**Background**

We fit out model glider wings for a large model-aircraft manufacturer, which reopens our prices every year. Each control surface needs a small digital position servo: a unit that turns a horn to the angle a radio receiver asks for. The wing bays are already tooled.

**Goals**

- On 4.8 V: 0.275 N m at stall, equal to 24 N on a pushrod 11.5 mm from the axis, and 500°/s unloaded.
- Hold 0.08 N m steadily in flight.
- At least 80° of travel to each side, between firm end stops.
- No more than 1.5° of lost motion at the horn.
- Horn and gears replaceable with a cross-head screwdriver, without soldering.
- Works cost of €6 or less.

**Constraints**

- 50,000 a year.
- It drops through a 12.5 x 32 mm cut-out in a plate and hangs on two screws 38 mm apart on the long centreline. Our rubber grommets suit 4.6 mm holes and are pushed in from the ends.
- At most 24 mm below the plate's face and 20 mm above it, horn included.
- At most 20 g with lead and plug.
- The output carries the common 25-tooth, 5.9 mm spline, so that stocked horns fit. Pushrod wire is 1.2 mm.
- Supply is 4.8 to 6.0 V from the receiver, with neutral at a 1,500 microsecond pulse. The lead reaches at least 240 mm, plug included, and ends in a three-pole plug at 2.54 mm pitch.
- The bay is dry and reaches 45 °C. No sealing is needed.
- The maker is a moulder of small precision plastics with hand-assembly benches. Its moulds can have one slide at most, and it has no gear-cutting machines.

---

**Getting 0.275 N m out of a 12 mm case**

The cut-out is 12.5 mm wide, so I make the case 12 mm wide, and that decides nearly everything else. With about 1 mm of wall each side, the motor can be 10 mm across. At €6 a coreless motor is out. I take a brushed iron-core motor in a flat-sided can, 10 x 8 x 15 mm. On 4.8 V it gives 2.15 mN m at 1.14 A stalled. The long lead and the bridge bring that down to 1.05 A and 1.97 mN m.

The ratio has a narrow window. If the gears pass on 70%, torque needs at least 0.275 / (0.00197 x 0.70) = 199. Running free at about 17,200 rpm, speed allows at most 17,200 x 6 / 500 = 206. I settle on 201.

Wheels can be a little over 10 mm across, even with the side walls relieved to about 0.7 mm. Three stages would need nearly 5.9 to 1 each. The last wheel would then have about 47 teeth of module 0.2, and at stall it carries 0.275 / 0.0047 = 59 N. Four stages let the last one be 8 to 20 teeth at module 0.475. I estimate 85 MPa at the tooth roots there, still to be tested. Module 0.2 would multiply that by about 2.4, to some 200 MPa, and damp glass-filled nylon bears 170 in bending. So there are four stages: 8:47, 13:49, 8:29 and 8:20.

Metal gears would take more abuse, but they miss the price and the maker can't cut them. The three slower gears are moulded in PA6-GF30. The first gear turns fastest and carries least, so it is acetal, which slides well on steel. The motor's small brass pinion is bought.

**Four axes in a row**

There is no width for axes side by side, so all stand on the centreline. The motor could lie along the case, but it would then need a right-angle stage whose mesh depends on how the motor is glued. The 24 mm below the plate lets it stand upright, pinion up, using only 8 mm of length.

The first and third gears share one pin, 6.65 mm from the output. The second gear's axis falls 0.75 mm from the motor's, so its pin can't run down past the motor. It stands in a small hood over the motor pinion, pressed in only 0.9 mm deep, and needs the gear cover to steady its top.

Both pins are hardened steel, 1.1 and 1.0 mm. At stall on 6 V the third gear's lower end presses about 47 N on the middle pin, 3.6 mm above its seat in an 11.6 mm span. That makes 116 N mm, or roughly 900 MPa, which soft steel wouldn't stand.

**Keeping the horn steady**

Lost motion and the pushrod's side load call for ball bearings on the output. The price keeps them off the other gears, which turn directly on their pins in grease. The bay is dry, so open bearings do. The upper one is 6 x 10 x 2.5 mm, in a crown on the cover. The lower one is 2 x 5 x 2 mm, in the case's deck.

Between them the third wheel passes 1.53 mm from the output axis, so the shaft there can be only 2.5 mm thick. On 6 V the stall torque is about 0.34 N m. If pushrod and tooth forces line up, with the pushrod 11.5 mm out, the lower bearing takes 34 N. At the gear's face, 8 mm away, that is 180 MPa in the shaft, beyond the nylon's 170. I therefore mould the output gear onto a stainless steel spindle.

The spindle's square tip turns a 9 mm carbon potentiometer directly below, so the feedback reads the output itself. A magnetic sensor wouldn't wear, but it costs more. The potentiometer's rotor floats, so it bears none of the horn's load. Its 220° track outlasts the 180° between the stops.

A lug under the output gear meets two posts on the deck. Lug and posts overlap by 1.0 mm in height and have 0.9 mm rounds at their roots.

The horn is acetal with four arms. On 25 teeth a quarter turn is 6.25 tooth steps, so choosing another arm trims neutral in steps of 3.6°.

**Three mouldings and one slide**

Gears load from above the deck, and motor and board from below. A two-part case would close one of those sides, so I use three parts: bottom cover, middle case and gear cover. At 50,000 a year all are moulded in PA6-GF30, with 0.5° of draft on the tall walls. The middle case needs the one slide, for the collar round the lead. The tabs belong to the gear cover, so the upper bearing's load reaches the airframe without passing through the case screws.

The three gears on pins are moulded finished, with their bores on core pins. Each mesh has 0.03 mm of backlash and each bore 0.02 mm of play, which asks for a precision gear mould with core pins lapped to suit. Gate stubs are sunk in wells or in the second wheel's dish, clear of what runs below.

The 0.8 mm FR4 board lies flat under the potentiometer, which sets its height. Ribs above and posts below stand 0.2 mm clear, so closing the case doesn't bend it. The controller times the receiver's pulse and reads the wiper. The bridge bears 2.9 A, and a reversal at full speed on 6 V takes about 2.5 A. The bottom cover's tongue squeezes the 1.25 mm lead cores by 0.25 mm as strain relief.

**Building and opening it**

The lower bearing and both pins are pressed in from above. The motor, with its pinion on, is glued in from below. Potentiometer, lead and motor wires are soldered to the board on the bench. The board then goes in, and the wires are soldered to the motor's tags. The first, second and third gears follow, then the output gear with its upper bearing, the gear cover and the bottom cover. Four 1.4 x 23 mm screws run from below into the gear cover, and their heads are the feet. Label, horn and horn screw come last.

To change the plastic gears, take off the horn, undo the four screws and lift the gear cover. Nothing is unsoldered.

**Check against the brief**

- Stall torque: 1.97 mN m x 201 x 0.70 = 0.277 N m, or 24 N at 11.5 mm. Not shown, as the 70% is a guess, to be tested. At 45 °C the copper's higher resistance would leave about 0.25 N m, so before release a stronger motor is needed, or you must agree that the figure holds at 20 °C.
- Speed: 17,200 x 6 / 201 = 513°/s. The need is 500. Not shown, as the 17,200 rpm is estimated; to be measured.
- Holding 0.08 N m: 0.08 / 0.277 x 1.05 = 0.3 A through 4.2 ohm, or 0.4 W in the motor. To be tested at 45 °C.
- Travel: met, 90° to each side against 80°. The stops' strength is still open.
- Lost motion: a little over 1° by estimate, against 1.5°. To be measured.
- Cut-out: met. The case is 12 x 30 mm, and 30.6 over the collar, in 12.5 x 32 mm. That leaves 1.4 mm to fold the 1.25 mm lead past.
- Mounting: met, with open-ended 4.6 mm holes 38 mm apart.
- Height: met, 21 mm of 24 below the plate's face and 17.8 of 20 above, if your grommets lift the tabs by no more than 2.2 mm.
- Mass: met, about 17 g of 20.
- Spline and wire: met, with 25 teeth, 5.9 mm and 1.3 mm holes for the 1.2 mm wire.
- Supply and pulse: provided for; to be tested from 4.8 to 6 V.
- Lead: met, 265 mm with its three-pole plug, against 240.
- Dry bay: met without seals.
- Screwdriver service: met for the horn and the four plastic gears, if a new output gear comes with its upper bearing pressed on. Missed for the brass motor pinion, which stays under its hood on the glued motor. Before release, either the motor with its pinion must become replaceable with a screwdriver and without soldering, or you must agree that the pinion is replaced only with the whole servo. The model still has the glued motor.
- One slide, no gear cutting: met.
- €6: not costed; quotes at 50,000 a year are needed before release. The brushed motor, carbon potentiometer, moulded gears and bearings on the output alone serve it.

Three weak spots remain. On 6 V the nylon teeth reach an estimated 105 MPa at stall against 110 in tension, so a hand that forces the horn can strip them. Running into a stop at full speed on 6 V puts an estimated 155 MPa into the post, against 170 in bending. The far pin's short seat relies on the cover. Nylon bears less at 45 °C, so all three stay open: the gears need wider teeth or a stronger plastic, the posts must be thicker, and the pin's hold must be worked out with its play in the cover.

design.py (build123d, millimetres) builds the pieces and their assembly, and ends with product, the parts list, where each made piece names the folder of its shop programs. Its other words: bodies: what moves as one, the first standing still; joins: how the copies of a body hold; joints: a tree, each at 0 in the pose drawn; stops: copies that meet at the end of a range; couples: gears, screws, belts and cables; cables: drawn only; order: each copy with the way it comes from, and how far; show: about six seconds of the product at work; yearly: how many are made in a year; spec: the ratings, loads, sizes and flows of such a product; drives: what moves each axis; tools: tool points with their payload. Part 1 of 2:

FILE: design.py
"""Slim digital mini servo, 30 x 12 x 32: brushed motor, four spur stages, potentiometer feedback and a cross horn."""

import math
from collections import namedtuple

from build123d import *


# Case. Heights count from the floor; the servo stands on its four screw heads.
LENGTH, WIDTH, HEIGHT = 30, 12, 32
CORNER_R, EDGE_R, DRAFT = 1.0, 0.35, 0.5
WALL = 1.0
BASE_Z, FOOT_Z, SEAM_Z, ROOF_Z, DOME_Z = 0.8, 2.0, 19.3, 27.4, 31.4
CROWN_Z = BASE_Z + HEIGHT
OUTPUT_DOME_R, IDLER_DOME_R, CROWN_R = 6.8, 4.5, 6.0
TAB_SPAN, TAB_Z, TAB_T, TAB_R = 41.8, 21, 2, 0.8
TAB_HOLE_D, TAB_HOLE_PITCH, TAB_MOUTH, TAB_BLEND_R = 4.6, 38, 2.8, 0.4
LABEL_MARGIN, LABEL_R, LABEL_RECESS, LABEL_T, LABEL_FROM = 0.7, 0.6, 0.2, 0.1, 3.3
COLLAR_W, COLLAR_H, COLLAR_OUT, COLLAR_Z = 5.0, 2.1, 0.6, 5.4
FOOT_GROOVE = 0.15
GATE_Y, GATE_Z, GATE_D, GATE_RECESS = 10.7, 18.6, 1.1, 0.1
SCREW_X, SCREW_Y = 4.4, 13.4
SCREW_D, SCREW_L, SCREW_HEAD_D = 1.4, 23, 2.6
SCREW_HOLE_D, SCREW_PILOT_D, SCREW_PILOT_L, SCREW_BOSS_R = 1.55, 1.2, 6, 1.7
LIP_T, LIP_H, LIP_PLAY, LIP_FROM = 0.8, 0.8, 0.05, 8.6
KEY_W, KEY_T, KEY_Y = 5.6, 0.6, 14
INSIDE_R, LEAD_IN, LEAD_IN_ANGLE, FLOOR_RECESS = 0.25, 0.3, 25, 0.4

# Gear train, 201 to 1 in all, greased: module, teeth, profile shift, pressure angle, and the radii at the foot and tip of the flank
# Every mesh keeps a contact ratio of 1.2 with the play of its bores taken up. With one tooth carrying, the fillets of the nylon gears
# bear at most 85 MPa at stall on 4.8 V, 105 on 6 V and 28 at the steady load; damp PA6-GF30 bears 110 in tension and 170 in bending.
Teeth = namedtuple("Teeth", "module count shift angle foot tip")
MOTOR_PINION, FIRST_WHEEL = Teeth(0.2, 8, 0.55, 20, 0.73, 1.08), Teeth(0.2, 47, -0.55, 20, 4.48, 4.82)
FIRST_PINION, SECOND_WHEEL = Teeth(0.2, 13, 0.75, 20, 1.25, 1.62), Teeth(0.2, 49, -0.49, 20, 4.69, 5.02)
SECOND_PINION, THIRD_WHEEL = Teeth(0.34, 8, 0.2, 23.5, 1.24, 1.76), Teeth(0.34, 29, -0.31, 23.5, 4.59, 5.12)
THIRD_PINION, OUTPUT_WHEEL = Teeth(0.475, 8, 0.1, 23.5, 1.72, 2.44), Teeth(0.475, 20, -0.1, 23.5, 4.38, 5.1)
BACKLASH = 0.03  # in each mesh; with the play of the bores it leaves the horn about one degree

# Axes, all on the centre line
OUTPUT_Y = -4.4
MIDDLE_Y = OUTPUT_Y + 6.65  # under the smaller dome, at the last stage's centre distance
FAR_Y = MIDDLE_Y + 6.25
MOTOR_Y = MIDDLE_Y + 5.5
TRAVEL = 90  # to each side

# Gear stack. Each compound gear is drawn in the middle of its float; at its worst 0.2 is left between two wheels.
END_FLOAT, WHEEL_GAP, OUTPUT_GAP = 0.2, 0.4, 0.3  # along each pin in all, from wheel to wheel, under the output wheel
GEAR_ROOM, TIP_ROOM = 0.25, 0.18  # from a wheel's face and from its tips to the case
PIN_PLAY, PIN_GRIP, PIN_SEAT_PLAY = 0.02, 0.01, 0.01  # on the diameter: in the gears, tight in the middle case, in the gear cover; all on core pins lapped to suit
PIN_BOSS_R, PIN_CHAMFER, PIN_END_PLAY = 1.4, 0.1, 0.1
MIDDLE_PIN_D, MIDDLE_PIN_Z, MIDDLE_PIN_L = 1.1, 14.8, 16
FAR_PIN_D, FAR_PIN_Z, FAR_PIN_L = 1.0, 19.25, 7
PINION_Z, PINION_L, PINION_GRIP = 17.8, 1.0, 0.015
FIRST_Z, FIRST_FACE = 17.95, 1.0
SECOND_Z, SECOND_FACE, SECOND_DISH = FIRST_Z + FIRST_FACE + WHEEL_GAP, 1.7, 0.9
THIRD_Z, THIRD_FACE = SECOND_Z + SECOND_FACE + WHEEL_GAP, 2.8
OUTPUT_Z, OUTPUT_FACE = THIRD_Z + THIRD_FACE + OUTPUT_GAP, 4.75
RIM_T, THRUST_HUB_R, THRUST_HUB_H = 0.8, 1.2, 0.1
LUG_HALF_ANGLE, LUG_H, LUG_FROM_R, LUG_BLANK_GAPS = 11, 1.9, 2.3, 3
STOP_FROM_R, STOP_WALL_R, STOP_WALL_T, STOP_HOLLOW_ANGLE = 2.7, 4.85, 1.2, 65
STOP_ROOT_R, STOP_BUTTRESS_L = 0.9, 3.6  # the round at the roots of lug and posts, and how far the posts run past the output's axis

# Pin gates of the gears. Their stubs lie in wells, or in the second wheel's dish, clear of what runs or seats there
WHEEL_GATES, WHEEL_GATE_R, SPLINE_GATE_R = 3, 3.0, 1.7
GATE_WELL_D, GATE_WELL_DRAFT, WHEEL_WELL_H, SPLINE_WELL_H = 1.3, 5, 0.35, 0.6

# Deck, bearings, spindle and bought units
DECK_Z, CORED_Z, SEAT_Z, HOOD_Z, HOOD_R = 17.2, 16.9, 12.2, 18.95, 2.5
UPPER_BEARING, LOWER_BEARING = (6, 10, 2.5), (2, 5, 2)  # MR106 and MR52, open: bore, outside, width
UPPER_BEARING_Z, LOWER_BEARING_Z, OUTPUT_FLOAT = 29.45, 15.5, 0.1
BEARING_GRIP, BEARING_PLAY = 0.03, 0.01  # on the diameter: each bearing has one ring pressed and one that slides
UPPER_SHOULDER_D, LOWER_SHOULDER_D, CROWN_HOLE_D = 6.9, 4.0, 7.4
SPINDLE_D, SPINDLE_EMBED, SPINDLE_SQUARE, SPINDLE_SQUARE_L, SPINDLE_TIP_Z = 2.5, 5, 1.4, 2.8, 12.2
MOTOR_D, MOTOR_FLATS, MOTOR_L, MOTOR_SHAFT_D = 10, 8, 15, 0.8
MOTOR_NOSE_D, MOTOR_NOSE_H, MOTOR_TAG_X, MOTOR_TAG_H = 4, 0.5, 2.8, 0.5
POT_D, POT_H, POT_FLAT = 9, 6.8, 4.0
POT_SHAFT_D, POT_SHAFT_FLOAT, POT_SHAFT_SUNK, POT_SOCKET_L, POT_SOCKET_GRIP = 3.4, 0.1, 0.2, 3, 0.01
POT_LEG_D, POT_LEG_L, POT_LEG_PITCH, POT_LEG_Y = 0.6, 2, 2.5, -3.3
SEAT_PLAY = 0.03
RIB_R, RIB_GRIP, RIB_PITCH = 0.15, 0.05, 2.8  # crush ribs in the potentiometer's seat
SEAT_END_Y, SEAT_CORE_D, SEAT_CORE_Y, SEAT_CORE_PITCH = 10.2, 2.4, 1.6, 5.8

# Output spline (the common 25-tooth servo spline, 5.9 across) and cross horn
SPLINE_TEETH, SPLINE_D, SPLINE_ROOT_D, SPLINE_L, SPLINE_GRIP = 25, 5.9, 5.4, 3, 0.02  # the horn is tight on it
HORN_Z, HORN_H, HUB_D, ARM_T = 33.4, 4.5, 8.2, 1.5
HORN_HOLES, HORN_HOLE_D = (6.1, 8.8, 11.5), 1.3
ARM_TIP_R, ARM_ROOT, ARM_BLEND_R = 1.8, 3.15, 2.2
HORN_RIM_D, HORN_RIM_H, HORN_WELL_D, HORN_WEB = 7.2, 0.9, 6.1, 0.8
GUSSETS, GUSSET_R, GUSSET_T = 8, 4.5, 0.5
HORN_SCREW_D, HORN_SCREW_L, HORN_SCREW_HEAD = 2.3, 6, (4.4, 1.1)
HORN_SCREW_HOLE_D, HORN_SCREW_PILOT_D, HORN_SCREW_PILOT_L = 2.5, 2.0, 5.8

# Lead
CORE_D, CORE_PITCH, LEAD_Z, LEAD_SLOT_W = 1.25, 1.27, 6.25, 3.9
LEAD_SQUEEZE = 0.25  # strain relief
DROOP_Y, DROOP_Z, DROOP_ANGLE, LANDING_Y = -20.6, 4.1, 42, -29
COIL_X, COIL_Y, COIL_RADII = -1, -56, (36, 31)  # the rest of the 265 long lead
PLUG_L, PLUG_W, PLUG_H, PLUG_PITCH = 14, 7.9, 2.6, 2.54  # universal receiver plug

# Control board, its solder pads and the film under the potentiometer
BOARD_Z, BOARD_T, BOARD_W, BOARD_TONGUE_W, BOARD_R = 6.9, 0.8, 9.4, 4.5, 0.8
BOARD_TIP_Y, BOARD_SHOULDER_Y, BOARD_END_Y = -13.6, -11.2, 3.4
LEAD_PAD_Y, POT_PAD_Y, MOTOR_PAD_Y = -11.9, OUTPUT_Y + POT_LEG_Y, 2.3
WIRE_D, PAD_HOLE_D, WIRE_BEND_R = 0.6, 0.8, 2
BOARD_REST_X, BOARD_REST_YS, BOARD_POST_L, BOARD_PLAY = 4.0, (-9.9, -0.9), 2, 0.2
PAD_W, PAD_L, PAD_T, PAD_R = 7, 5, 0.2, 1

WELL_Z, POT_Z = FIRST_Z - GEAR_ROOM, BOARD_Z + BOARD_T + PAD_T
MIDDLE_SEAT_Z, FAR_SEAT_Z = FIRST_Z - END_FLOAT / 2, SECOND_Z + SECOND_DISH - END_FLOAT / 2  # the case's bosses under the gears
MIDDLE_BOSS_Z, FAR_BOSS_Z = UPPER_BEARING_Z, OUTPUT_Z  # the cover's bosses above them
SPINDLE_SHOULDER_Z = LOWER_BEARING_Z + LOWER_BEARING[2]
PLUG_X = COIL_X + 2 * (COIL_RADII[0] - COIL_RADII[1])
SLOPE = math.tan(math.radians(DRAFT))
UP = (Align.CENTER, Align.CENTER, Align.MIN)
DOWN = (Align.CENTER, Align.CENTER, Align.MAX)
SCREW_PLACES = [(sx * SCREW_X, sy * SCREW_Y) for sy in (-1, 1) for sx in (-1, 1)]
FOOT_WALL = WALL + (SEAM_Z - FOOT_Z) * SLOPE  # from the case's widest outline to its room, at the foot
FORWARD, BACK = 90, -90  # toward the motor, toward the lead


def level(z):
    return Plane.XY.offset(z)


def polar(r, degrees):
    return (r * math.cos(math.radians(degrees)), r * math.sin(math.radians(degrees)))


def half_tooth(teeth, r):
    """Half the angle that an involute tooth takes up at radius r, in degrees."""
    involute = lambda a: math.tan(a) - a
    alpha, pitch_r = math.radians(teeth.angle), teeth.module * teeth.count / 2
    thickness = teeth.module * (math.pi / 2 + 2 * teeth.shift * math.tan(alpha)) - BACKLASH / 2
    return math.degrees(thickness / (2 * pitch_r) + involute(alpha) - involute(math.acos(min(1, pitch_r * math.cos(alpha) / r))))


def base_radius(teeth):
    return teeth.module * teeth.count / 2 * math.cos(math.radians(teeth.angle))


def root_radius(teeth):
    """The bottom of the full round that joins two flanks at their feet."""
    half_gap = math.radians(180 / teeth.count - half_tooth(teeth, teeth.foot))
    lean = half_gap + math.acos(min(1, base_radius(teeth) / teeth.foot))
    return teeth.foot * (math.cos(half_gap) - math.sin(half_gap) * (1 - math.sin(lean)) / math.cos(lean))


def gear_outline(teeth, facing, gap=False):
    """A spur gear with fully rounded roots, and with a tooth, or a gap, toward the angle facing."""
    step, foot, tip = 360 / teeth.count, teeth.foot, teeth.tip
    base = max(foot, base_radius(teeth))
    flank = [(r, half_tooth(teeth, r)) for r in (base + (tip - base) * f for f in (0, 0.06, 0.2, 0.42, 0.7, 1))]
    at_foot, at_tip = flank[0][1], flank[-1][1]
    with BuildSketch() as outline:
        with BuildLine():
            for k in range(teeth.count):
                middle = facing + step * (k + gap / 2)
                for side in (-1, 1):
                    Spline(*[polar(r, middle + side * a) for r, a in flank])
                    if base > foot:
                        Line(polar(foot, middle + side * at_foot), polar(base, middle + side * at_foot))
                Line(polar(tip, middle - at_tip), polar(tip, middle + at_tip))
                ThreePointArc(polar(foot, middle + at_foot), polar(root_radius(teeth), middle + step / 2), polar(foot, middle + step - at_foot))
        make_face()
    return outline.sketch


def spline_outline(play=0):
    step = 360 / SPLINE_TEETH
    tooth = [(SPLINE_ROOT_D, -0.42), (SPLINE_D, -0.08), (SPLINE_D, 0.08), (SPLINE_ROOT_D, 0.42)]
    with BuildSketch() as outline:
        Polygon(*[polar(d / 2 + play, FORWARD + step * (k + part)) for k in range(SPLINE_TEETH) for d, part in tooth], align=None)
    return outline.sketch


def sector(r, middle, half_angle):
    with BuildSketch() as outline:
        with BuildLine():
            Polyline(polar(r, middle - half_angle), (0, 0), polar(r, middle + half_angle))
            CenterArc((0, 0), r, middle - half_angle, 2 * half_angle)
        make_face()
    return outline.sketch


def lip_outline(wall):
    """A lip that runs just inside the case's wall, and round the screw boss in each corner."""
    with BuildSketch() as outline:
        for inset, mode in ((LIP_PLAY, Mode.ADD), (LIP_PLAY + LIP_T, Mode.SUBTRACT)):
            boss_r = SCREW_BOSS_R + inset
            with BuildSketch(mode=mode):
                Rectangle(WIDTH - 2 * (wall + inset), LENGTH - 2 * (wall + inset))
                with GridLocations(WIDTH, LENGTH, 2, 2):
                    RectangleRounded(WIDTH - 2 * (SCREW_X - boss_r), LENGTH - 2 * (SCREW_Y - boss_r), boss_r, mode=Mode.SUBTRACT)
        fillet([v for v in outline.face().outer_wire().vertices() if abs(v.X) > SCREW_X + INSIDE_R / 2 or abs(v.Y) > SCREW_Y + INSIDE_R / 2], INSIDE_R)
    return outline.sketch


def lip(outline):
    """It stands on z = 0, and narrows at the top as a lead-in."""
    with BuildPart() as rim:
        extrude(outline, LIP_H - LEAD_IN)
        extrude(rim.faces().group_by(Axis.Z)[-1], LEAD_IN, taper=LEAD_IN_ANGLE)
    return rim.part


def key_outline(play=0):
    """The key at the far end, where the second wheel leaves no room for a lip."""
    with BuildSketch() as outline:
        with Locations((0, KEY_Y)):
            Rectangle(KEY_W + 2 * play, KEY_T + 2 * play)
    return outline.sketch


def drafted_room(wall, bottom, top):
    """The inside of the case, with a screw boss in each corner. It narrows upward by the draft."""
    boss_r = SCREW_BOSS_R + (top - bottom) * SLOPE
    with BuildPart() as room:
        with BuildSketch(level(bottom)):
            Rectangle(WIDTH - 2 * wall, LENGTH - 2 * wall)
        extrude(amount=top - bottom, taper=DRAFT)
        with BuildSketch(level(top)):
            with GridLocations(WIDTH, LENGTH, 2, 2):
                RectangleRounded(WIDTH - 2 * (SCREW_X - boss_r), LENGTH - 2 * (SCREW_Y - boss_r), boss_r)
        extrude(amount=bottom - top, taper=DRAFT, mode=Mode.SUBTRACT)
        upright = room.edges().filter_by(lambda edge: edge.bounding_box().size.Z > WALL)
        fillet([edge for edge in upright if abs(edge.center().X) > SCREW_X + INSIDE_R / 2 or abs(edge.center().Y) > SCREW_Y + INSIDE_R / 2], INSIDE_R)
    return room.part


def flatted(d, flat, play=0):
    """A circle with one flat toward the motor, at the distance flat from its centre."""
    with BuildSketch() as outline:
        Circle(d / 2 + play)
        with Locations((0, flat + play)):
            Rectangle(2 * d, d, align=(Align.CENTER, Align.MIN), mode=Mode.SUBTRACT)
    return outline.sketch


def motor_outline(play=0):
    """One flat faces the middle pin, whose seat runs down beside it."""
    with BuildSketch() as outline:
        Circle(MOTOR_D / 2 + play)
        Rectangle(2 * MOTOR_D, MOTOR_FLATS + 2 * play, mode=Mode.INTERSECT)
    return outline.sketch


def label_outline(play=0):
    with BuildSketch() as outline:
        with Locations((0, LENGTH / 2 - LABEL_MARGIN - play)):
            RectangleRounded(WIDTH - 2 * (LABEL_MARGIN + play), LENGTH / 2 - LABEL_MARGIN, LABEL_R, align=(Align.CENTER, Align.MAX))
    return outline.sketch


def drafted_cylinder(r, height, align=UP, mode=Mode.ADD):
    """Radius r at the foot (UP) or at the head (DOWN), and narrower by the draft at the other end."""
    radii = (r, r - height * SLOPE)
    return Cone(*(radii if align == UP else radii[::-1]), height, align=align, mode=mode)


def domes():
    """The domes over the output gear and the middle pin, and the bearing crown, cut flat by the sides of the cover."""
    foot = ROOF_Z - WALL
    with BuildPart() as domed:
        for y, r, top in ((MIDDLE_Y, IDLER_DOME_R, DOME_Z), (OUTPUT_Y, OUTPUT_DOME_R, DOME_Z), (OUTPUT_Y, CROWN_R, CROWN_Z)):
            with BuildPart():
                with Locations((0, y, foot)):
                    drafted_cylinder(r + (top - foot) * SLOPE, top - foot)
                fillet(edges().group_by(Axis.Z)[-1], EDGE_R)
        with BuildSketch(level(TAB_Z)):
            Rectangle(WIDTH, LENGTH)
        extrude(amount=CROWN_Z - TAB_Z + 1, taper=DRAFT, mode=Mode.INTERSECT)
    return domed.part


def cover_room():
    """What the gear cover encloses."""
    bearing_r = (UPPER_BEARING[1] + BEARING_PLAY) / 2
    with BuildPart() as room:
        with Locations((0, MIDDLE_Y, ROOF_Z - 2 * WALL)):
            drafted_cylinder(IDLER_DOME_R - WALL, DOME_Z - ROOF_Z + WALL)
        with Locations((0, OUTPUT_Y, UPPER_BEARING_Z)):
            Cylinder(CROWN_R, DOME_Z - UPPER_BEARING_Z, align=UP, mode=Mode.SUBTRACT)
        with Locations((0, MIDDLE_Y, MIDDLE_BOSS_Z)):
            Cylinder(MIDDLE_PIN_D / 2 + 1.2 * WALL, DOME_Z - MIDDLE_BOSS_Z, align=UP, mode=Mode.SUBTRACT)
        with Locations((0, OUTPUT_Y, ROOF_Z - 2 * WALL)):
            drafted_cylinder(OUTPUT_DOME_R - WALL, UPPER_BEARING_Z - ROOF_Z + 2 * WALL)
        with Locations((0, 0, SEAM_Z)):
            Box(WIDTH, LENGTH, ROOF_Z - WALL - LABEL_RECESS - SEAM_Z, align=UP)
        add(drafted_room(WALL, SEAM_Z, DOME_Z), mode=Mode.INTERSECT)
        for y, wheel, top in ((OUTPUT_Y, OUTPUT_WHEEL, UPPER_BEARING_Z), (MIDDLE_Y, THIRD_WHEEL, OUTPUT_Z + GEAR_ROOM), (FAR_Y, SECOND_WHEEL, THIRD_Z)):
            with Locations((0, y, SEAM_Z)):  # the side walls are relieved for the wheels
                drafted_cylinder(wheel.tip + TIP_ROOM + (top - SEAM_Z) * SLOPE / 2, top - SEAM_Z)
        with Locations((0, FAR_Y, FAR_BOSS_Z)):
            Cylinder(PIN_BOSS_R, ROOF_Z - FAR_BOSS_Z, align=UP, mode=Mode.SUBTRACT)
        with BuildSketch(level(SEAM_Z)):
            add(key_outline(LIP_PLAY))
        extrude(amount=LIP_H + PIN_END_PLAY)
        with Locations((0, OUTPUT_Y, UPPER_BEARING_Z)):  # the outer ring slides in; the crown takes a pull on the horn
            Cylinder(bearing_r, UPPER_BEARING[2] + OUTPUT_FLOAT, align=UP)
            Cone(bearing_r + LEAD_IN / 2, bearing_r, LEAD_IN, align=UP)
        for y, d, boss, top in ((MIDDLE_Y, MIDDLE_PIN_D, MIDDLE_BOSS_Z, MIDDLE_PIN_Z + MIDDLE_PIN_L), (FAR_Y, FAR_PIN_D, FAR_BOSS_Z, FAR_PIN_Z + FAR_PIN_L)):
            with Locations((0, y, boss)):  # blind holes for the tops of the pins
                r = (d + PIN_SEAT_PLAY) / 2
                Cylinder(r, top + PIN_END_PLAY - boss, align=UP)
                Cone(r + PIN_CHAMFER, r, PIN_CHAMFER, align=UP)
    return room.part


def tab_blends():
    """The blends from the top of each tab into the end wall."""
    z, inset = TAB_Z + TAB_T, TAB_T * SLOPE
    with BuildPart() as blends:
        with Locations((0, 0, z)):
            Box(2 * WIDTH, TAB_SPAN, TAB_BLEND_R, align=DOWN)
        with BuildSketch(level(z)):
            RectangleRounded(WIDTH - 3 * inset, LENGTH - 3 * inset, CORNER_R)
        extrude(amount=2 * TAB_BLEND_R)
        fillet(blends.faces().filter_by(Axis.Z).sort_by(Axis.Z)[1].inner_wires()[0].edges(), TAB_BLEND_R)
        with BuildSketch(level(TAB_Z)):
            Rectangle(WIDTH - EDGE_R, LENGTH + 4 * TAB_BLEND_R)
        extrude(amount=2 * TAB_T, taper=DRAFT, mode=Mode.INTERSECT)
    return blends.part


def make_gear_cover():
    with BuildPart() as cover:
        with BuildSketch(level(TAB_Z)):
            RectangleRounded(WIDTH, LENGTH, CORNER_R)
        extrude(amount=ROOF_Z - TAB_Z, taper=DRAFT)
        fillet(cover.edges().group_by(Axis.Z)[-1], EDGE_R)
        with BuildSketch(level(ROOF_Z)):
            add(label_outline())
        extrude(amount=-LABEL_RECESS, mode=Mode.SUBTRACT)
        add(domes())
        with BuildSketch(level(SEAM_Z)):
            RectangleRounded(WIDTH, LENGTH, CORNER_R)
        extrude(amount=TAB_Z - SEAM_Z)
        with BuildPart() as tabs:
            with BuildSketch(level(TAB_Z)):
                RectangleRounded(WIDTH, TAB_SPAN, TAB_R)
            extrude(amount=TAB_T, taper=DRAFT)
            fillet(tabs.edges().group_by(Axis.Z)[-1], EDGE_R / 2)
            with BuildSketch(level(TAB_Z)):
                with GridLocations(0, TAB_HOLE_PITCH, 1, 2):
                    Circle(TAB_HOLE_D / 2)
                with GridLocations(0, TAB_SPAN, 1, 2):
                    Rectangle(TAB_MOUTH, TAB_SPAN - TAB_HOLE_PITCH)
            extrude(amount=TAB_T, mode=Mode.SUBTRACT)
        add(tab_blends())
        add(cover_room(), mode=Mode.SUBTRACT)
        with Locations((0, OUTPUT_Y, CROWN_Z)):
            Hole(CROWN_HOLE_D / 2, WALL)
        with Locations(level(SEAM_Z)), Locations(*SCREW_PLACES):
            Cylinder(SCREW_PILOT_D / 2, SCREW_PILOT_L, align=UP, mode=Mode.SUBTRACT)
            Cone(SCREW_HOLE_D / 2, SCREW_PILOT_D / 2, LEAD_IN, align=UP, mode=Mode.SUBTRACT)
    return cover.part


def unit_seats():
    """The block under the deck that holds potentiometer, lower bearing, middle pin and motor."""
    depth, cored = DECK_Z - SEAT_Z, CORED_Z - SEAT_Z
    with BuildPart() as seats:
        with BuildSketch(level(DECK_Z)):
            with Locations((0, OUTPUT_Y)):
                Rectangle(WIDTH, SEAT_END_Y - OUTPUT_Y, align=(Align.CENTER, Align.MIN))
        extrude(amount=-depth, taper=DRAFT)
        with Locations((0, OUTPUT_Y, DECK_Z)):
            drafted_cylinder(POT_D / 2 + WALL, depth, align=DOWN)
        with Locations((0, 0, SEAT_Z)):
            Box(WIDTH - WALL, LENGTH, depth, align=UP, mode=Mode.INTERSECT)
        with BuildSketch(level(SEAT_Z)):
            with Locations((0, OUTPUT_Y)):
                add(flatted(POT_D, POT_FLAT, SEAT_PLAY + cored * SLOPE))
        extrude(amount=cored, taper=DRAFT, mode=Mode.SUBTRACT)
        with Locations((0, OUTPUT_Y, SEAT_Z)):  # crush ribs grip the potentiometer, and through it the board
            out = RIB_R - RIB_GRIP
            with Locations(*[place for side in (-1, 1) for place in ((side * RIB_PITCH / 2, POT_FLAT + out), polar(POT_D / 2 + out, BACK + side * 45))]):
                Cylinder(RIB_R, depth, align=UP)
        with BuildSketch(level(POT_Z + POT_H)):  # boss of the lower bearing; the potentiometer stops on it
            with Locations((0, OUTPUT_Y)):
                Circle(LOWER_BEARING[1] / 2 + WALL)
                Rectangle(2 * RIB_PITCH - WALL, POT_FLAT + WALL / 2, align=(Align.CENTER, Align.MIN))
        extrude(amount=DECK_Z - POT_Z - POT_H)
        with Locations((0, SEAT_CORE_Y, SEAT_Z)), GridLocations(SEAT_CORE_PITCH, 0, 2, 1):  # cored against sink marks
            drafted_cylinder(SEAT_CORE_D / 2, cored, mode=Mode.SUBTRACT)
    return seats.part


def wheel_room(wheel, y, floor):
    """What a wheel sweeps, and its way in from above."""
    r, height = wheel.tip + TIP_ROOM, OUTPUT_Z - floor
    with BuildPart() as room:
        with Locations((0, y, floor)):
            Cone(r, r + height * SLOPE, height, align=UP)
    return room.part


def motor_window():
    """Where the first wheel passes over the motor, the floor of its well is open."""
    with BuildPart() as window:
        with BuildSketch(level(DECK_Z)):
            with Locations((0, MOTOR_Y)):
                add(motor_outline())
            with Locations((0, MIDDLE_Y)):
                Circle(FIRST_WHEEL.tip + TIP_ROOM, mode=Mode.INTERSECT)
        extrude(amount=WELL_Z - DECK_Z)
    return window.part


def end_stops():
    """A curved wall with a post at each end, which the lug meets. Each post is rounded at its root, and runs on beside the third wheel as a buttress."""
    top, wall_top, swing = OUTPUT_Z - STOP_ROOT_R, OUTPUT_Z - LUG_H - STOP_ROOT_R, TRAVEL + LUG_HALF_ANGLE
    with BuildPart() as stops:
        with BuildSketch(level(SEAM_Z)):
            Circle(STOP_WALL_R)
            Rectangle(2 * STOP_WALL_R, STOP_BUTTRESS_L, align=(Align.CENTER, Align.MIN))
        extrude(amount=top - SEAM_Z, taper=DRAFT)
        with BuildPart(mode=Mode.SUBTRACT) as way:  # what the lug sweeps
            with BuildSketch(level(wall_top)):
                add(sector(WIDTH / 2, BACK, swing))
                Circle(LUG_FROM_R, mode=Mode.SUBTRACT)
            extrude(amount=LUG_H)
            fillet(way.edges().group_by(Axis.Z)[0].filter_by(GeomType.LINE), STOP_ROOT_R)
        with BuildSketch(level(wall_top)):  # hollow behind the posts
            add(sector(STOP_WALL_R - STOP_WALL_T, BACK, STOP_HOLLOW_ANGLE))
        extrude(amount=SEAM_Z - wall_top, taper=DRAFT, mode=Mode.SUBTRACT)
        with Locations((0, 0, top)):  # the lower bearing passes here
            drafted_cylinder(STOP_FROM_R + (top - SEAM_Z) * SLOPE, top - SEAM_Z, align=DOWN, mode=Mode.SUBTRACT)
        add(wheel_room(THIRD_WHEEL, MIDDLE_Y - OUTPUT_Y, SEAM_Z), mode=Mode.SUBTRACT)
    return stops.part


def make_middle_case():
    seat_r, hood_floor = (LOWER_BEARING[1] - BEARING_GRIP) / 2, SECOND_Z - GEAR_ROOM
    with BuildPart() as case:
        with BuildSketch(level(SEAM_Z)):
            RectangleRounded(WIDTH, LENGTH, CORNER_R)
        extrude(amount=FOOT_Z - SEAM_Z, taper=DRAFT)
        chamfer(case.edges().group_by(Axis.Z)[0], FOOT_GROOVE)
        with Locations(Plane.YZ.offset(WIDTH / 2)), Locations((GATE_Y, GATE_Z)):  # dimple round the gate
            Cone(GATE_D / 2 - 2 * GATE_RECESS, GATE_D / 2, GATE_RECESS, align=DOWN, mode=Mode.SUBTRACT)
        with BuildPart():  # collar round the lead
            with BuildSketch(Plane.XZ.offset(LENGTH / 2 - WALL)):
                with Locations((0, COLLAR_Z)):
                    RectangleRounded(COLLAR_W, COLLAR_H, EDGE_R, align=(Align.CENTER, Align.MIN))
            extrude(amount=WALL + COLLAR_OUT)
        add(drafted_room(FOOT_WALL, FOOT_Z, DECK_Z), mode=Mode.SUBTRACT)
        with BuildSketch(level(FOOT_Z)):  # slot for the lead
            with Locations((0, -LENGTH / 2)):
                Rectangle(LEAD_SLOT_W + 0.1, 3 * WALL)
        extrude(amount=LEAD_Z + CORE_D / 2 - FOOT_Z, taper=DRAFT, mode=Mode.SUBTRACT)
        add(unit_seats())
        with BuildSketch(level(FOOT_Z)):  # the motor's pocket, which also relieves the side walls
            with Locations((0, MOTOR_Y)):
                add(motor_outline(SEAT_PLAY + (DECK_Z - FOOT_Z) * SLOPE))
        extrude(amount=DECK_Z - FOOT_Z, taper=DRAFT, mode=Mode.SUBTRACT)
        for y, top in zip(BOARD_REST_YS, (DECK_Z, SEAT_Z)):  # ribs that keep the board from lifting
            with BuildSketch(level(top)):
                with Locations((0, y)), GridLocations(2 * BOARD_REST_X + WALL, 0, 2, 1):
                    Rectangle(WALL, WALL)
            extrude(amount=BOARD_Z + BOARD_T + BOARD_PLAY - top, taper=DRAFT)
        with Locations((0, OUTPUT_Y)):
            add(end_stops())
        add(wheel_room(SECOND_WHEEL, FAR_Y, hood_floor), mode=Mode.SUBTRACT)
        with Locations((0, FAR_Y, hood_floor)):  # hood over the motor pinion, which carries the far pin
            Cylinder(HOOD_R, FAR_SEAT_Z - GEAR_ROOM - hood_floor, align=UP)
            Cylinder(PIN_BOSS_R, FAR_SEAT_Z - hood_floor, align=UP)
        add(wheel_room(FIRST_WHEEL, MIDDLE_Y, WELL_Z), mode=Mode.SUBTRACT)
        add(motor_window(), mode=Mode.SUBTRACT)
        with Locations((0, MIDDLE_Y, WELL_Z)):
            Cylinder(PIN_BOSS_R, MIDDLE_SEAT_Z - WELL_Z, align=UP)
        with BuildPart():  # the lip and the key that locate the gear cover
            with Locations((0, 0, SEAM_Z)):
                add(lip(lip_outline(WALL)))
            with Locations((0, -LIP_FROM, SEAM_Z)):
                Box(WIDTH, LENGTH, LIP_H, align=(Align.CENTER, Align.MIN, Align.MIN), mode=Mode.SUBTRACT)
            with Locations((0, 0, SEAM_Z)):
                add(lip(key_outline()))
        with Locations((0, MOTOR_Y, DECK_Z)):
            Cylinder(MOTOR_NOSE_D / 2 + SEAT_PLAY, PINION_Z - DECK_Z, align=UP, mode=Mode.SUBTRACT)
            Cylinder(MOTOR_PINION.tip + TIP_ROOM, HOOD_Z - DECK_Z, align=UP, mode=Mode.SUBTRACT)
            Cone(MOTOR_NOSE_D / 2 + LEAD_IN / 2, MOTOR_NOSE_D / 2 + SEAT_PLAY, LEAD_IN / 2, align=UP, mode=Mode.SUBTRACT)
        with Locations((0, OUTPUT_Y, LOWER_BEARING_Z)):  # the lower bearing is pressed in from above, onto a ledge that takes a push on the horn
            Cylinder(seat_r, LOWER_BEARING[2], align=UP, mode=Mode.SUBTRACT)
            Cylinder(LOWER_SHOULDER_D / 2, LOWER_BEARING_Z - POT_Z - POT_H, align=DOWN, mode=Mode.SUBTRACT)
        with Locations((0, OUTPUT_Y, SPINDLE_SHOULDER_Z)):
            Cone(seat_r, STOP_FROM_R, SEAM_Z - SPINDLE_SHOULDER_Z, align=UP, mode=Mode.SUBTRACT)
        for y, d, floor, mouth in ((MIDDLE_Y, MIDDLE_PIN_D, MIDDLE_PIN_Z, MIDDLE_SEAT_Z), (FAR_Y, FAR_PIN_D, FAR_PIN_Z, FAR_SEAT_Z)):
            with Locations((0, y, mouth)):  # the pins are pressed in, to a stop on the tool
                CounterSinkHole((d - PIN_GRIP) / 2, (d + PIN_CHAMFER) / 2, mouth - floor)
        half = (SEAM_Z - FOOT_Z) / 2
        for z, align in ((FOOT_Z, UP), (SEAM_Z, DOWN)):  # screw holes, cored from both ends
            with Locations(level(z)), Locations(*SCREW_PLACES):
                drafted_cylinder(SCREW_HOLE_D / 2 + half * SLOPE, half, align=align, mode=Mode.SUBTRACT)
    return case.part


def make_bottom_cover():
    with BuildPart() as cover:
        with BuildSketch(level(BASE_Z)):
            RectangleRounded(WIDTH, LENGTH, CORNER_R)
        extrude(amount=FOOT_Z - BASE_Z)
        fillet(cover.edges().group_by(Axis.Z)[0], EDGE_R)
        outline = lip_outline(FOOT_WALL)
        with Locations((0, 0, FOOT_Z)):
            add(lip(outline))
        with BuildSketch(level(FOOT_Z)):  # room for the motor's tags and rear bearing
            add(Face(outline.face().inner_wires()[0]))
        extrude(amount=-FLOOR_RECESS, mode=Mode.SUBTRACT)
        with BuildSketch(level(FOOT_Z)):  # the lip is left out under the motor
            with Locations((0, MOTOR_Y)):
                add(motor_outline(WALL / 2))
        extrude(amount=LIP_H, mode=Mode.SUBTRACT)
        with BuildSketch(level(FOOT_Z)):  # tongue that shuts the slot and pinches the lead
            with Locations((0, -LENGTH / 2 + FOOT_WALL - WALL)):
                Rectangle(LEAD_SLOT_W, WALL + 0.1, align=(Align.CENTER, Align.MIN))
        extrude(amount=LEAD_Z - CORE_D / 2 + LEAD_SQUEEZE - FOOT_Z, taper=DRAFT)
        with BuildSketch(level(FOOT_Z + LIP_H - LEAD_IN)):  # posts that catch the board; they stand clear of it, as the potentiometer sets its height
            with Locations(*[(side * (WIDTH / 2 - FOOT_WALL - LIP_PLAY - LIP_T / 2), y) for side in (-1, 1) for y in BOARD_REST_YS]):
                Rectangle(LIP_T, BOARD_POST_L)
        extrude(amount=BOARD_Z - BOARD_PLAY - FOOT_Z - LIP_H + LEAD_IN, taper=DRAFT)
        with Locations(level(FOOT_Z)), Locations(*SCREW_PLACES):
            Hole(SCREW_HOLE_D / 2)
    return cover.part


def compound_gear(wheel, wheel_facing, face, pinion, pinion_facing, length, pin_d, dish=0, hub=0):
    """A wheel with its pinion on top. It may be dished from below, and end in a plain thrust hub."""
    rim_r, bore_r = root_radius(wheel) - RIM_T, (pin_d + PIN_PLAY) / 2
    with BuildPart() as gear:
        extrude(gear_outline(wheel, wheel_facing, gap=True), face)
        with BuildSketch(level(face)):
            add(gear_outline(pinion, pinion_facing))
        extrude(amount=length - hub - face)
        if hub:
            Cylinder(THRUST_HUB_R, length, align=UP)
        if dish:
            Cone(rim_r + dish * SLOPE, rim_r, dish, align=UP, mode=Mode.SUBTRACT)
        else:
            with BuildSketch():  # wells for the gates
                with PolarLocations(WHEEL_GATE_R, WHEEL_GATES):
                    Circle(GATE_WELL_D / 2)
            extrude(amount=WHEEL_WELL_H, taper=GATE_WELL_DRAFT, mode=Mode.SUBTRACT)
        Hole(bore_r)
        with Locations((0, 0, dish)):
            Cone(bore_r + LEAD_IN / 2, bore_r, LEAD_IN / 2, align=UP, mode=Mode.SUBTRACT)
    return gear.part


def make_first_gear():
    return compound_gear(FIRST_WHEEL, FORWARD, FIRST_FACE, FIRST_PINION, FORWARD, THIRD_Z - FIRST_Z, MIDDLE_PIN_D)


def make_second_gear():
    return compound_gear(SECOND_WHEEL, BACK, SECOND_FACE, SECOND_PINION, BACK, FAR_BOSS_Z - END_FLOAT / 2 - SECOND_Z, FAR_PIN_D, dish=SECOND_DISH)


def make_third_gear():
    return compound_gear(THIRD_WHEEL, FORWARD, THIRD_FACE, THIRD_PINION, BACK, MIDDLE_BOSS_Z - END_FLOAT / 2 - THIRD_Z, MIDDLE_PIN_D, hub=THRUST_HUB_H)


def make_output_gear():
    """Moulded onto its spindle."""
    shoulder, spline, journal_r = UPPER_BEARING_Z - OUTPUT_Z, HORN_Z - OUTPUT_Z, (UPPER_BEARING[0] + BEARING_GRIP) / 2
    with BuildPart() as gear:
        Cylinder(WIDTH / 2, OUTPUT_FACE, align=UP)
        with BuildSketch():  # stop lug, rounded at its root
            add(sector(OUTPUT_WHEEL.tip + LEAD_IN, BACK, LUG_HALF_ANGLE))
            Circle(LUG_FROM_R, mode=Mode.SUBTRACT)
        extrude(amount=-LUG_H)
        fillet(gear.faces().filter_by(Axis.Z).sort_by(Axis.Z)[1].edges().filter_by(GeomType.LINE), STOP_ROOT_R)
        with BuildSketch(level(-LUG_H)):  # teeth; over the lug, where the pinion never comes, the rim is left blank
            add(gear_outline(OUTPUT_WHEEL, FORWARD, gap=True))
            add(sector(OUTPUT_WHEEL.tip + 0.01, BACK, LUG_BLANK_GAPS * 180 / OUTPUT_WHEEL.count))
        extrude(amount=LUG_H + OUTPUT_FACE, mode=Mode.INTERSECT)
        with Locations((0, 0, OUTPUT_FACE)):
            Cylinder(UPPER_SHOULDER_D / 2, shoulder - OUTPUT_FACE, align=UP)
        with Locations((0, 0, shoulder)):
            Cylinder(journal_r, UPPER_BEARING[2], align=UP)
        with Locations((0, 0, shoulder + UPPER_BEARING[2])):
            Cone(journal_r, SPLINE_D / 2 + 0.01, spline - shoulder - UPPER_BEARING[2], align=UP)
        with BuildPart():
            with BuildSketch(level(spline)):
                add(spline_outline())
            extrude(amount=SPLINE_L)
            with Locations((0, 0, spline)):  # lead-in
                Cone(SPLINE_D / 2 - LEAD_IN + SPLINE_L, SPLINE_D / 2 - LEAD_IN, SPLINE_L, align=UP, mode=Mode.INTERSECT)
        with Locations((0, 0, spline + SPLINE_L)):
            CounterSinkHole(HORN_SCREW_PILOT_D / 2, HORN_SCREW_HOLE_D / 2, HORN_SCREW_PILOT_L)
        with BuildSketch(level(spline + SPLINE_L)):  # well for the gate, open to the screw's hole
            SlotCenterPoint((SPLINE_GATE_R / 2, 0), (SPLINE_GATE_R, 0), GATE_WELL_D)
        extrude(amount=-SPLINE_WELL_H, taper=GATE_WELL_DRAFT, mode=Mode.SUBTRACT)
        Cylinder(SPINDLE_D / 2, SPINDLE_EMBED, align=UP, mode=Mode.SUBTRACT)
    return gear.part


def make_output_spindle():
    """The output gear's lower journal, in steel because the wheels on the middle pin pass close by. Its shoulder stands on the lower bearing,
    and its square turns the potentiometer. The knurl that holds it in the gear is drawn plain"""
    journal_r, shoulder = (LOWER_BEARING[0] - BEARING_PLAY) / 2, SPINDLE_SHOULDER_Z - SPINDLE_TIP_Z
    with BuildPart() as spindle:
        Box(SPINDLE_SQUARE, SPINDLE_SQUARE, SPINDLE_SQUARE_L, align=UP)
        chamfer(spindle.edges().group_by(Axis.Z)[0], LEAD_IN / 2)
        with BuildPart():
            with Locations((0, 0, SPINDLE_SQUARE_L)):
                Cylinder(journal_r, shoulder - SPINDLE_SQUARE_L, align=UP)
            chamfer(edges().group_by(Axis.Z)[0], LEAD_IN / 2)
        with Locations((0, 0, shoulder)):
            Cylinder(SPINDLE_D / 2, OUTPUT_Z + SPINDLE_EMBED - SPINDLE_SHOULDER_Z, align=UP)
    return spindle.part


def make_motor_pinion():
    with BuildPart() as pinion:
        extrude(gear_outline(MOTOR_PINION, BACK), PINION_L)
        Hole((MOTOR_SHAFT_D - PINION_GRIP) / 2)
    return pinion.part


def make_horn():
    reach = HORN_HOLES[-1]
    flare = math.degrees(math.atan2(ARM_ROOT, reach - ARM_ROOT) - math.asin(ARM_TIP_R / math.hypot(ARM_ROOT, reach - ARM_ROOT)))
    tip_x, tip_y = polar(ARM_TIP_R, 90 - flare)
    with BuildPart() as horn:
        with BuildSketch(level(HORN_H - ARM_T)) as cross:
            with PolarLocations(0, 4):
                Polygon((0, 0), (ARM_ROOT, -ARM_ROOT), (reach + tip_x, -tip_y), (reach + tip_x, tip_y), (ARM_ROOT, ARM_ROOT), align=None)
            with PolarLocations(reach, 4):
                Circle(ARM_TIP_R)
            fillet([v for v in cross.vertices() if math.hypot(v.X, v.Y) < reach / 2], ARM_BLEND_R)
        extrude(amount=ARM_T)
        fillet(horn.edges().group_by(Axis.Z)[-1], 0.25)
        with Locations((0, 0, HORN_H - ARM_T)):
            drafted_cylinder(HUB_D / 2, HORN_H - ARM_T, align=DOWN)
        with Locations((0, 0, HORN_H)):
            Cylinder(HORN_RIM_D / 2, HORN_RIM_H, align=UP)
        for k in range(GUSSETS):
            with BuildSketch(Plane.XZ.rotated((0, 0, 360 / GUSSETS * (k + 0.5)))):
                Polygon((HORN_WELL_D / 2, HORN_H), (GUSSET_R, HORN_H), (HORN_RIM_D / 2 - 0.1, HORN_H + HORN_RIM_H), (HORN_WELL_D / 2, HORN_H + HORN_RIM_H), align=None)
            extrude(amount=GUSSET_T / 2, both=True)
        with Locations((0, 0, SPLINE_L + HORN_WEB)):  # well for the screw's head
            Cone(HORN_WELL_D / 2 - 0.4, HORN_WELL_D / 2 + 0.05, HORN_H + HORN_RIM_H - SPLINE_L - HORN_WEB, align=UP, mode=Mode.SUBTRACT)
        extrude(spline_outline(-SPLINE_GRIP), SPLINE_L, mode=Mode.SUBTRACT)
        Cone(SPLINE_D / 2 + 0.1, SPLINE_ROOT_D / 2 - 0.05, 0.4, align=UP, mode=Mode.SUBTRACT)
        Hole(HORN_SCREW_HOLE_D / 2)
        for r in HORN_HOLES:
            with PolarLocations(r, 4):
                Hole(HORN_HOLE_D / 2)
    return horn.part


def make_label():
    with BuildPart() as label:
        with BuildSketch():
            add(label_outline(0.1))
            with Locations((0, MIDDLE_Y)):
                Circle(IDLER_DOME_R + 0.2, mode=Mode.SUBTRACT)
            Rectangle(WIDTH, 2 * LABEL_FROM, mode=Mode.SUBTRACT)
        extrude(amount=LABEL_T)
    return label.part


def make_pad():
    with BuildPart() as pad:
        with BuildSketch():
            RectangleRounded(PAD_W, PAD_L, PAD_R)
        extrude(amount=PAD_T)
    return pad.part


def board_corners():
    side = [(BOARD_TONGUE_W / 2, BOARD_TIP_Y), (BOARD_TONGUE_W / 2, BOARD_SHOULDER_Y), (BOARD_W / 2, BOARD_SHOULDER_Y), (BOARD_W / 2, BOARD_END_Y)]
    return side + [(-x, y) for x, y in reversed(side)]


def make_board():
    with BuildPart() as board:
        with BuildSketch() as outline:
            Polygon(*board_corners(), align=None)
            fillet(outline.vertices(), BOARD_R)
            with Locations((0, MOTOR_PAD_Y)), GridLocations(2 * MOTOR_TAG_X, 0, 2, 1):
                Circle(PAD_HOLE_D / 2, mode=Mode.SUBTRACT)
            with Locations((0, POT_PAD_Y)), GridLocations(POT_LEG_PITCH, 0, 3, 1):
                Circle(PAD_HOLE_D / 2, mode=Mode.SUBTRACT)
        extrude(amount=BOARD_T)
    return board.part


def make_motor():
    with BuildPart() as motor:
        extrude(motor_outline(), -MOTOR_L)
        chamfer(motor.edges().group_by(Axis.Z)[-1], LEAD_IN)
        Cylinder(MOTOR_NOSE_D / 2, MOTOR_NOSE_H, align=UP)
        with Locations((0, 0, -MOTOR_L)):
            Cylinder(MOTOR_NOSE_D / 2 - 0.3, MOTOR_NOSE_H, align=DOWN)
            with GridLocations(2 * MOTOR_TAG_X, 0, 2, 1):
                Box(1.2, 0.2, MOTOR_TAG_H, align=DOWN)
        with Locations((0, 0, MOTOR_NOSE_H)):
            Cylinder(MOTOR_SHAFT_D / 2 + 0.02, MOTOR_L, align=DOWN, mode=Mode.SUBTRACT)
    return motor.part


def make_motor_shaft():
    with BuildPart() as shaft:
        with Locations((0, 0, MOTOR_NOSE_H - MOTOR_L)):
            Cylinder(MOTOR_SHAFT_D / 2, PINION_Z + PINION_L - DECK_Z - MOTOR_NOSE_H + MOTOR_L, align=UP)
        chamfer(shaft.edges().group_by(Axis.Z)[-1], PIN_CHAMFER)
    return shaft.part


def make_potentiometer():
    with BuildPart() as pot:
        extrude(flatted(POT_D, POT_FLAT), POT_H)
        chamfer(pot.edges().group_by(Axis.Z)[-1], LEAD_IN)
        with Locations((0, POT_LEG_Y)), GridLocations(POT_LEG_PITCH, 0, 3, 1):
            Cylinder(POT_LEG_D / 2, POT_LEG_L, align=DOWN)
        with Locations((0, 0, POT_H)):
            Hole(POT_SHAFT_D / 2 + POT_SHAFT_FLOAT, POT_H - WALL)
    return pot.part


def make_potentiometer_shaft():
    """A hollow rotor that grips the spindle's square and floats in its body, so that it bears no side load."""
    top, socket = POT_H - POT_SHAFT_SUNK, SPINDLE_SQUARE - POT_SOCKET_GRIP
    with BuildPart() as shaft:
        with Locations((0, 0, WALL)):
            Cylinder(POT_SHAFT_D / 2, top - WALL, align=UP)
        with Locations((0, 0, top)):
            Box(socket, socket, POT_SOCKET_L, align=DOWN, mode=Mode.SUBTRACT)
            Cone(socket / 2 - PIN_CHAMFER, socket / 2 + 2 * LEAD_IN, 2 * LEAD_IN, align=DOWN, mode=Mode.SUBTRACT)
    return shaft.part


def outer_ring(bore, outside, width):
    """Balls and cage are drawn as one with this ring, a little below its faces"""
    section = (outside - bore) / 2
    with BuildPart() as ring:
        Cylinder(outside / 2, width, align=UP)
        chamfer(ring.edges().filter_by(GeomType.CIRCLE), 0.1)
        with Locations((0, 0, 0), (0, 0, width)):
            Cylinder(outside / 2 - section / 4, 0.3, mode=Mode.SUBTRACT)
        Hole(bore / 2 + section / 4 + 0.03)
    return ring.part


def inner_ring(bore, outside, width):
    with BuildPart() as ring:
        Cylinder(bore / 2 + (outside - bore) / 8, width, align=UP)
        Hole(bore / 2)
        chamfer(ring.edges().filter_by(GeomType.CIRCLE).group_by(SortBy.RADIUS)[0], 0.1)
    return ring.part


def make_upper_outer_ring():
    return outer_ring(*UPPER_BEARING)


def make_upper_inner_ring():
    return inner_ring(*UPPER_BEARING)


def make_lower_outer_ring():
    return outer_ring(*LOWER_BEARING)


def make_lower_inner_ring():
    return inner_ring(*LOWER_BEARING)


def gear_pin(d, length):
    with BuildPart() as pin:
        Cylinder(d / 2, length, align=UP)
        chamfer(pin.edges().filter_by(GeomType.CIRCLE), PIN_CHAMFER)
    return pin.part


def make_middle_pin():
    return gear_pin(MIDDLE_PIN_D, MIDDLE_PIN_L)


def make_far_pin():
    return gear_pin(FAR_PIN_D, FAR_PIN_L)


def pan_screw(d, length, head_d, head_h):
    """A thread-forming screw with a low pan head and a cross recess."""
    with BuildPart() as screw:
        Cylinder(head_d / 2, head_h, align=UP)
        fillet(screw.edges().group_by(Axis.Z)[-1], 0.35 * head_h)
        Cylinder(d / 2, length, align=DOWN)
        chamfer(screw.edges().group_by(Axis.Z)[0], d / 5)
        for plane in (Plane.XZ, Plane.YZ):
            with BuildSketch(plane):
                Polygon((-0.12 * d, 0.1 * head_h), (0.12 * d, 0.1 * head_h), (0.55 * d, head_h), (-0.55 * d, head_h), align=None)
            extrude(amount=0.11 * d, both=True, mode=Mode.SUBTRACT)
    return screw.part


def make_case_screw():
    return pan_screw(SCREW_D, SCREW_L, SCREW_HEAD_D, BASE_Z)


def make_horn_screw():
    return pan_screw(HORN_SCREW_D, HORN_SCREW_L, *HORN_SCREW_HEAD)


def make_plug():
    """Three sockets for 0.64 square pins at 2.54; two bevelled edges key it."""
    with BuildPart() as plug:
        Box(PLUG_W, PLUG_L, PLUG_H, align=(Align.CENTER, Align.MIN, Align.MIN))
        chamfer(plug.edges().filter_by(Axis.Y).group_by(Axis.Z)[0], 0.6)
        with Locations((0, PLUG_L, PLUG_H / 2)), GridLocations(PLUG_PITCH, 0, 3, 1):
            Box(0.9, PLUG_L, 0.9, mode=Mode.SUBTRACT)
        with Locations((0, PLUG_L * 0.6, PLUG_H)), GridLocations(PLUG_PITCH, 0, 3, 1):
            Box(1.5, 3, 0.8, mode=Mode.SUBTRACT)
    return plug.part


def lead_core(side):
    """One core of the ribbon, from its pad through the collar, down to the floor and round to the plug."""
    x, floor, out = side * CORE_PITCH, CORE_D / 2, [0, -1, 0]
    way = [([x, LEAD_PAD_Y, LEAD_Z], out), ([x, -LENGTH / 2 - COLLAR_OUT, LEAD_Z], out), ([x, DROOP_Y, DROOP_Z], [0, *polar(1, 180 + DROOP_ANGLE)]),
           ([x + COIL_X / 3, LANDING_Y, floor], out), ([x + COIL_X, COIL_Y, floor], out)]
    for centre, r, first in ((COIL_X + COIL_RADII[0], COIL_RADII[0], 180), (PLUG_X + COIL_RADII[1], COIL_RADII[1], 0)):
        for angle in range(first + 30, first + 181, 30):
            u, v = polar(r - x, angle)
            way.append(([centre + u, COIL_Y + v, floor], [*polar(1, angle + 90), 0]))
    way[-1] = ([PLUG_X + side * PLUG_PITCH, COIL_Y, PLUG_H / 2], out)
    return [["case", *point] for point in way]


def motor_wire(side):
    x, flat, z, r = side * MOTOR_TAG_X, MOTOR_Y - MOTOR_FLATS / 2, DECK_Z - MOTOR_L - WIRE_D / 2, WIRE_BEND_R
    way = [([x, MOTOR_Y, z], [0, -1, 0]), ([x, flat, z], [0, -1, 0]), ([x, flat - r, z + r], [0, 0, 1]), ([x, MOTOR_PAD_Y, BOARD_Z], [0, 0, 1])]
    return [["case", *point] for point in way]

if __name__ == "__main__":
    case_screw = make_case_screw()
    assembly = Compound(children=[
        Location((0, 0, 0)) * make_middle_case(),  # Middle case-1
        Location((0, 0, 0)) * make_gear_cover(),  # Gear cover-1
        Location((0, 0, 0)) * make_bottom_cover(),  # Bottom cover-1
        *[Location((x, y, BASE_Z), (180, 0, 0)) * case_screw for x, y in SCREW_PLACES],  # Case screw
        Location((0, 0, ROOF_Z - LABEL_RECESS)) * make_label(),  # Label-1
        Location((0, MOTOR_Y, DECK_Z)) * make_motor(),  # Motor-1
        Location((0, MOTOR_Y, DECK_Z)) * make_motor_shaft(),  # Motor shaft-1
        Location((0, MOTOR_Y, PINION_Z)) * make_motor_pinion(),  # Motor pinion-1
        Location((0, MIDDLE_Y, MIDDLE_PIN_Z)) * make_middle_pin(),  # Middle pin-1
        Location((0, FAR_Y, FAR_PIN_Z)) * make_far_pin(),  # Far pin-1
        Location((0, MIDDLE_Y, FIRST_Z)) * make_first_gear(),  # First gear-1
        Location((0, FAR_Y, SECOND_Z)) * make_second_gear(),  # Second gear-1
        Location((0, MIDDLE_Y, THIRD_Z)) * make_third_gear(),  # Third gear-1
        Location((0, OUTPUT_Y, OUTPUT_Z)) * make_output_gear(),  # Output gear-1
        Location((0, OUTPUT_Y, SPINDLE_TIP_Z)) * make_output_spindle(),  # Output spindle-1
        Location((0, OUTPUT_Y, UPPER_BEARING_Z)) * make_upper_outer_ring(),  # Upper outer ring-1
        Location((0, OUTPUT_Y, UPPER_BEARING_Z)) * make_upper_inner_ring(),  # Upper inner ring-1
        Location((0, OUTPUT_Y, LOWER_BEARING_Z)) * make_lower_outer_ring(),  # Lower outer ring-1
        Location((0, OUTPUT_Y, LOWER_BEARING_Z)) * make_lower_inner_ring(),  # Lower inner ring-1
        Location((0, OUTPUT_Y, POT_Z)) * make_potentiometer(),  # Potentiometer-1
        Location((0, OUTPUT_Y, POT_Z)) * make_potentiometer_shaft(),  # Potentiometer shaft-1
        Location((0, OUTPUT_Y, BOARD_Z + BOARD_T)) * make_pad(),  # Insulating pad-1
        Location((0, 0, BOARD_Z + BOARD_T), (0, 180, 0)) * make_board(),  # Control board-1
        Location((0, OUTPUT_Y, HORN_Z)) * make_horn(),  # Horn-1
        Location((0, OUTPUT_Y, HORN_Z + SPLINE_L + HORN_WEB)) * make_horn_screw(),  # Horn screw-1
        Location((PLUG_X, COIL_Y, 0), (0, 0, 180)) * make_plug(),  # Plug-1
    ])

CASE_FINISH = "#2b3132 plastic"
MOTOR = "brushed DC motor 10 x 8 x 15, shaft 0.8, 4.8 to 6 V, 18000 rpm unloaded and 2.15 mN m at 1.14 A stalled on 4.8 V"
POTENTIOMETER = "servo potentiometer 9 mm, 5k linear, 220 deg, 3 legs for a board, floating hollow shaft with a 1.4 square"
TORQUE = 0.275  # N m
PUSHROD, PUSH = [HORN_HOLES[-1], OUTPUT_Y, HORN_Z + HORN_H - ARM_T / 2], round(1000 * TORQUE / HORN_HOLES[-1])  # its hole, and newtons there
MR106, MR52 = "ball bearing MR106, open, 6 x 10 x 2.5", "ball bearing MR52, open, 2 x 5 x 2"


def hinge(name, y, z, **more):
    return {"name": name, "type": "hinge", "on": "case", "moves": name, "at": [0, y, z], "axis": [0, 0, 1], **more}


def mesh(follows, drive, pinion, wheel, between):
    return {"follows": follows, "drive": drive, "ratio": -wheel.count / pinion.count, "between": between}


def from_above(*copies, travel=20):
    return {"put": list(copies), "from": [0, 0, 1], "travel": travel}


def from_below(*copies, travel=30):
    return {"put": list(copies), "from": [0, 0, -1], "travel": travel}


product = {
    "name": "Digital mini servo",
    "yearly": 50000,
    "pieces": {
        "Middle case": {"folder": "middle_case", "material": "PA6-GF30", "finish": CASE_FINISH},
        "Gear cover": {"folder": "gear_cover", "material": "PA6-GF30", "finish": CASE_FINISH},
        "Bottom cover": {"folder": "bottom_cover", "material": "PA6-GF30", "finish": CASE_FINISH},
        "Horn": {"folder": "horn", "material": "acetal (POM)", "finish": CASE_FINISH},
        "First gear": {"folder": "first_gear", "material": "acetal (POM)", "finish": "white plastic"},
        "Second gear": {"folder": "second_gear", "material": "PA6-GF30", "finish": "#e6e0cc plastic"},
        "Third gear": {"folder": "third_gear", "material": "PA6-GF30", "finish": "#e6e0cc plastic"},
        "Output gear": {"folder": "output_gear", "material": "PA6-GF30", "finish": "black plastic"},
        "Output spindle": {"folder": "output_spindle", "material": "stainless steel 304", "finish": "steel"},
        "Control board": {"folder": "control_board", "material": "FR4", "finish": "green plastic"},
        "Insulating pad": {"folder": "insulating_pad", "material": "PET", "finish": "black plastic"},
        "Label": {"folder": "label", "material": "PET", "finish": "white plastic"},
        "Motor": {"bought": MOTOR, "material": "steel", "finish": "nickel", "grams": 4.2},
        "Motor shaft": {"bought": MOTOR, "material": "steel", "finish": "steel", "grams": 0.06},
        "Motor pinion": {"bought": "brass motor pinion, module 0.2, 8 teeth, for a 0.8 shaft", "material": "brass", "finish": "brass", "grams": 0.02},  # as motor makers supply it
        "Potentiometer": {"bought": POTENTIOMETER, "material": "PBT-GF30", "finish": "black plastic", "grams": 0.6},
        "Potentiometer shaft": {"bought": POTENTIOMETER, "material": "acetal (POM)", "finish": "white plastic", "grams": 0.07},
        "Upper outer ring": {"bought": MR106, "material": "bearing steel", "finish": "steel", "grams": 0.4},
        "Upper inner ring": {"bought": MR106, "material": "bearing steel", "finish": "steel", "grams": 0.2},
        "Lower outer ring": {"bought": MR52, "material": "bearing steel", "finish": "steel", "grams": 0.11},
        "Lower inner ring": {"bought": MR52, "material": "bearing steel", "finish": "steel", "grams": 0.04},
        "Middle pin": {"bought": "hardened and ground steel pin 1.1 x 16", "material": "bearing steel", "finish": "steel", "grams": 0.12},
        "Far pin": {"bought": "hardened and ground steel pin 1 x 7", "material": "bearing steel", "finish": "steel", "grams": 0.04},
        "Case screw": {"bought": "thread-forming screw for plastics 1.4 x 23, low pan head, cross recess", "material": "steel", "finish": "blackened steel", "grams": 0.28,
                       "threads": [{"male": True, "d": SCREW_D, "pitch": -0.5, "from": [0, 0, -SCREW_L + 5], "to": [0, 0, -SCREW_L]}]},
        "Horn screw": {"bought": "thread-forming screw for plastics 2.3 x 6, low pan head, cross recess", "material": "steel", "finish": "blackened steel", "grams": 0.28,
                       "threads": [{"male": True, "d": HORN_SCREW_D, "pitch": -0.8, "from": [0, 0, 0], "to": [0, 0, -HORN_SCREW_L]}]},
        "Plug": {"bought": "universal servo plug, 3 poles at 2.54, 6 V 3 A", "material": "PA6", "finish": "black plastic", "grams": 0.4},
    },
    "bodies": {
        "case": ["Middle case-1"],
        "output": ["Output gear-1", "Output spindle-1", "Horn-1", "Horn screw-1", "Upper inner ring-1", "Lower inner ring-1", "Potentiometer shaft-1"],
        "third gear": ["Third gear-1"],
        "second gear": ["Second gear-1"],
        "first gear": ["First gear-1"],
        "rotor": ["Motor shaft-1", "Motor pinion-1"],
    },
    "joins": [
        ["Motor pinion-1", "Motor shaft-1", "press"],
        ["Middle pin-1", "Middle case-1", "press"],
        ["Far pin-1", "Middle case-1", "press"],
        ["Lower outer ring-1", "Middle case-1", "press"],
        ["Output gear-1", "Output spindle-1", "overmould"],  # on the knurl
        ["Upper inner ring-1", "Output gear-1", "press"],
        ["Horn-1", "Output gear-1", "press"],  # on the spline
        ["Potentiometer shaft-1", "Output spindle-1", "press"],  # on the square
        ["Potentiometer-1", "Control board-1", "solder"],
        ["Potentiometer-1", "Middle case-1", "press"],  # on crush ribs
        ["Motor-1", "Middle case-1", "glue"],
        ["Insulating pad-1", "Control board-1", "glue"],  # self-adhesive
        ["Label-1", "Gear cover-1", "glue"],  # self-adhesive
    ],
    "joints": [
        hinge("output", OUTPUT_Y, UPPER_BEARING_Z, range=[-TRAVEL, TRAVEL]),
        hinge("third gear", MIDDLE_Y, THIRD_Z),
        hinge("second gear", FAR_Y, SECOND_Z),
        hinge("first gear", MIDDLE_Y, FIRST_Z),
        hinge("rotor", MOTOR_Y, DECK_Z),
    ],
    "stops": [{"joint": "output", "at": end, "between": ["Output gear-1", "Middle case-1"]} for end in (-TRAVEL, TRAVEL)],
    "couples": [
        mesh("third gear", "output", THIRD_PINION, OUTPUT_WHEEL, ["Third gear-1", "Output gear-1"]),
        mesh("second gear", "third gear", SECOND_PINION, THIRD_WHEEL, ["Second gear-1", "Third gear-1"]),
        mesh("first gear", "second gear", FIRST_PINION, SECOND_WHEEL, ["First gear-1", "Second gear-1"]),
        mesh("rotor", "first gear", MOTOR_PINION, FIRST_WHEEL, ["Motor pinion-1", "First gear-1"]),
    ],
    # On 4.8 V, 1.05 A pass lead, bridge and motor: 1.97 mN m x 201 x 0.70 gives 0.277 N m. It runs free at 17200 rpm, 510 degrees a second.
    # A servo is rated by its stall torque, and bears a third of it for good; "rated" is the stall on 4.8 V and "peak" that on 6 V
    "drives": [{"joint": "output", "by": ["Motor-1", "Motor shaft-1"], "rated": TORQUE, "peak": 0.34, "speed": 500, "brake": False}],
    "tools": [{"on": "Horn-1", "at": PUSHROD, "payload_kg": round(PUSH / 9.81, 1)}],
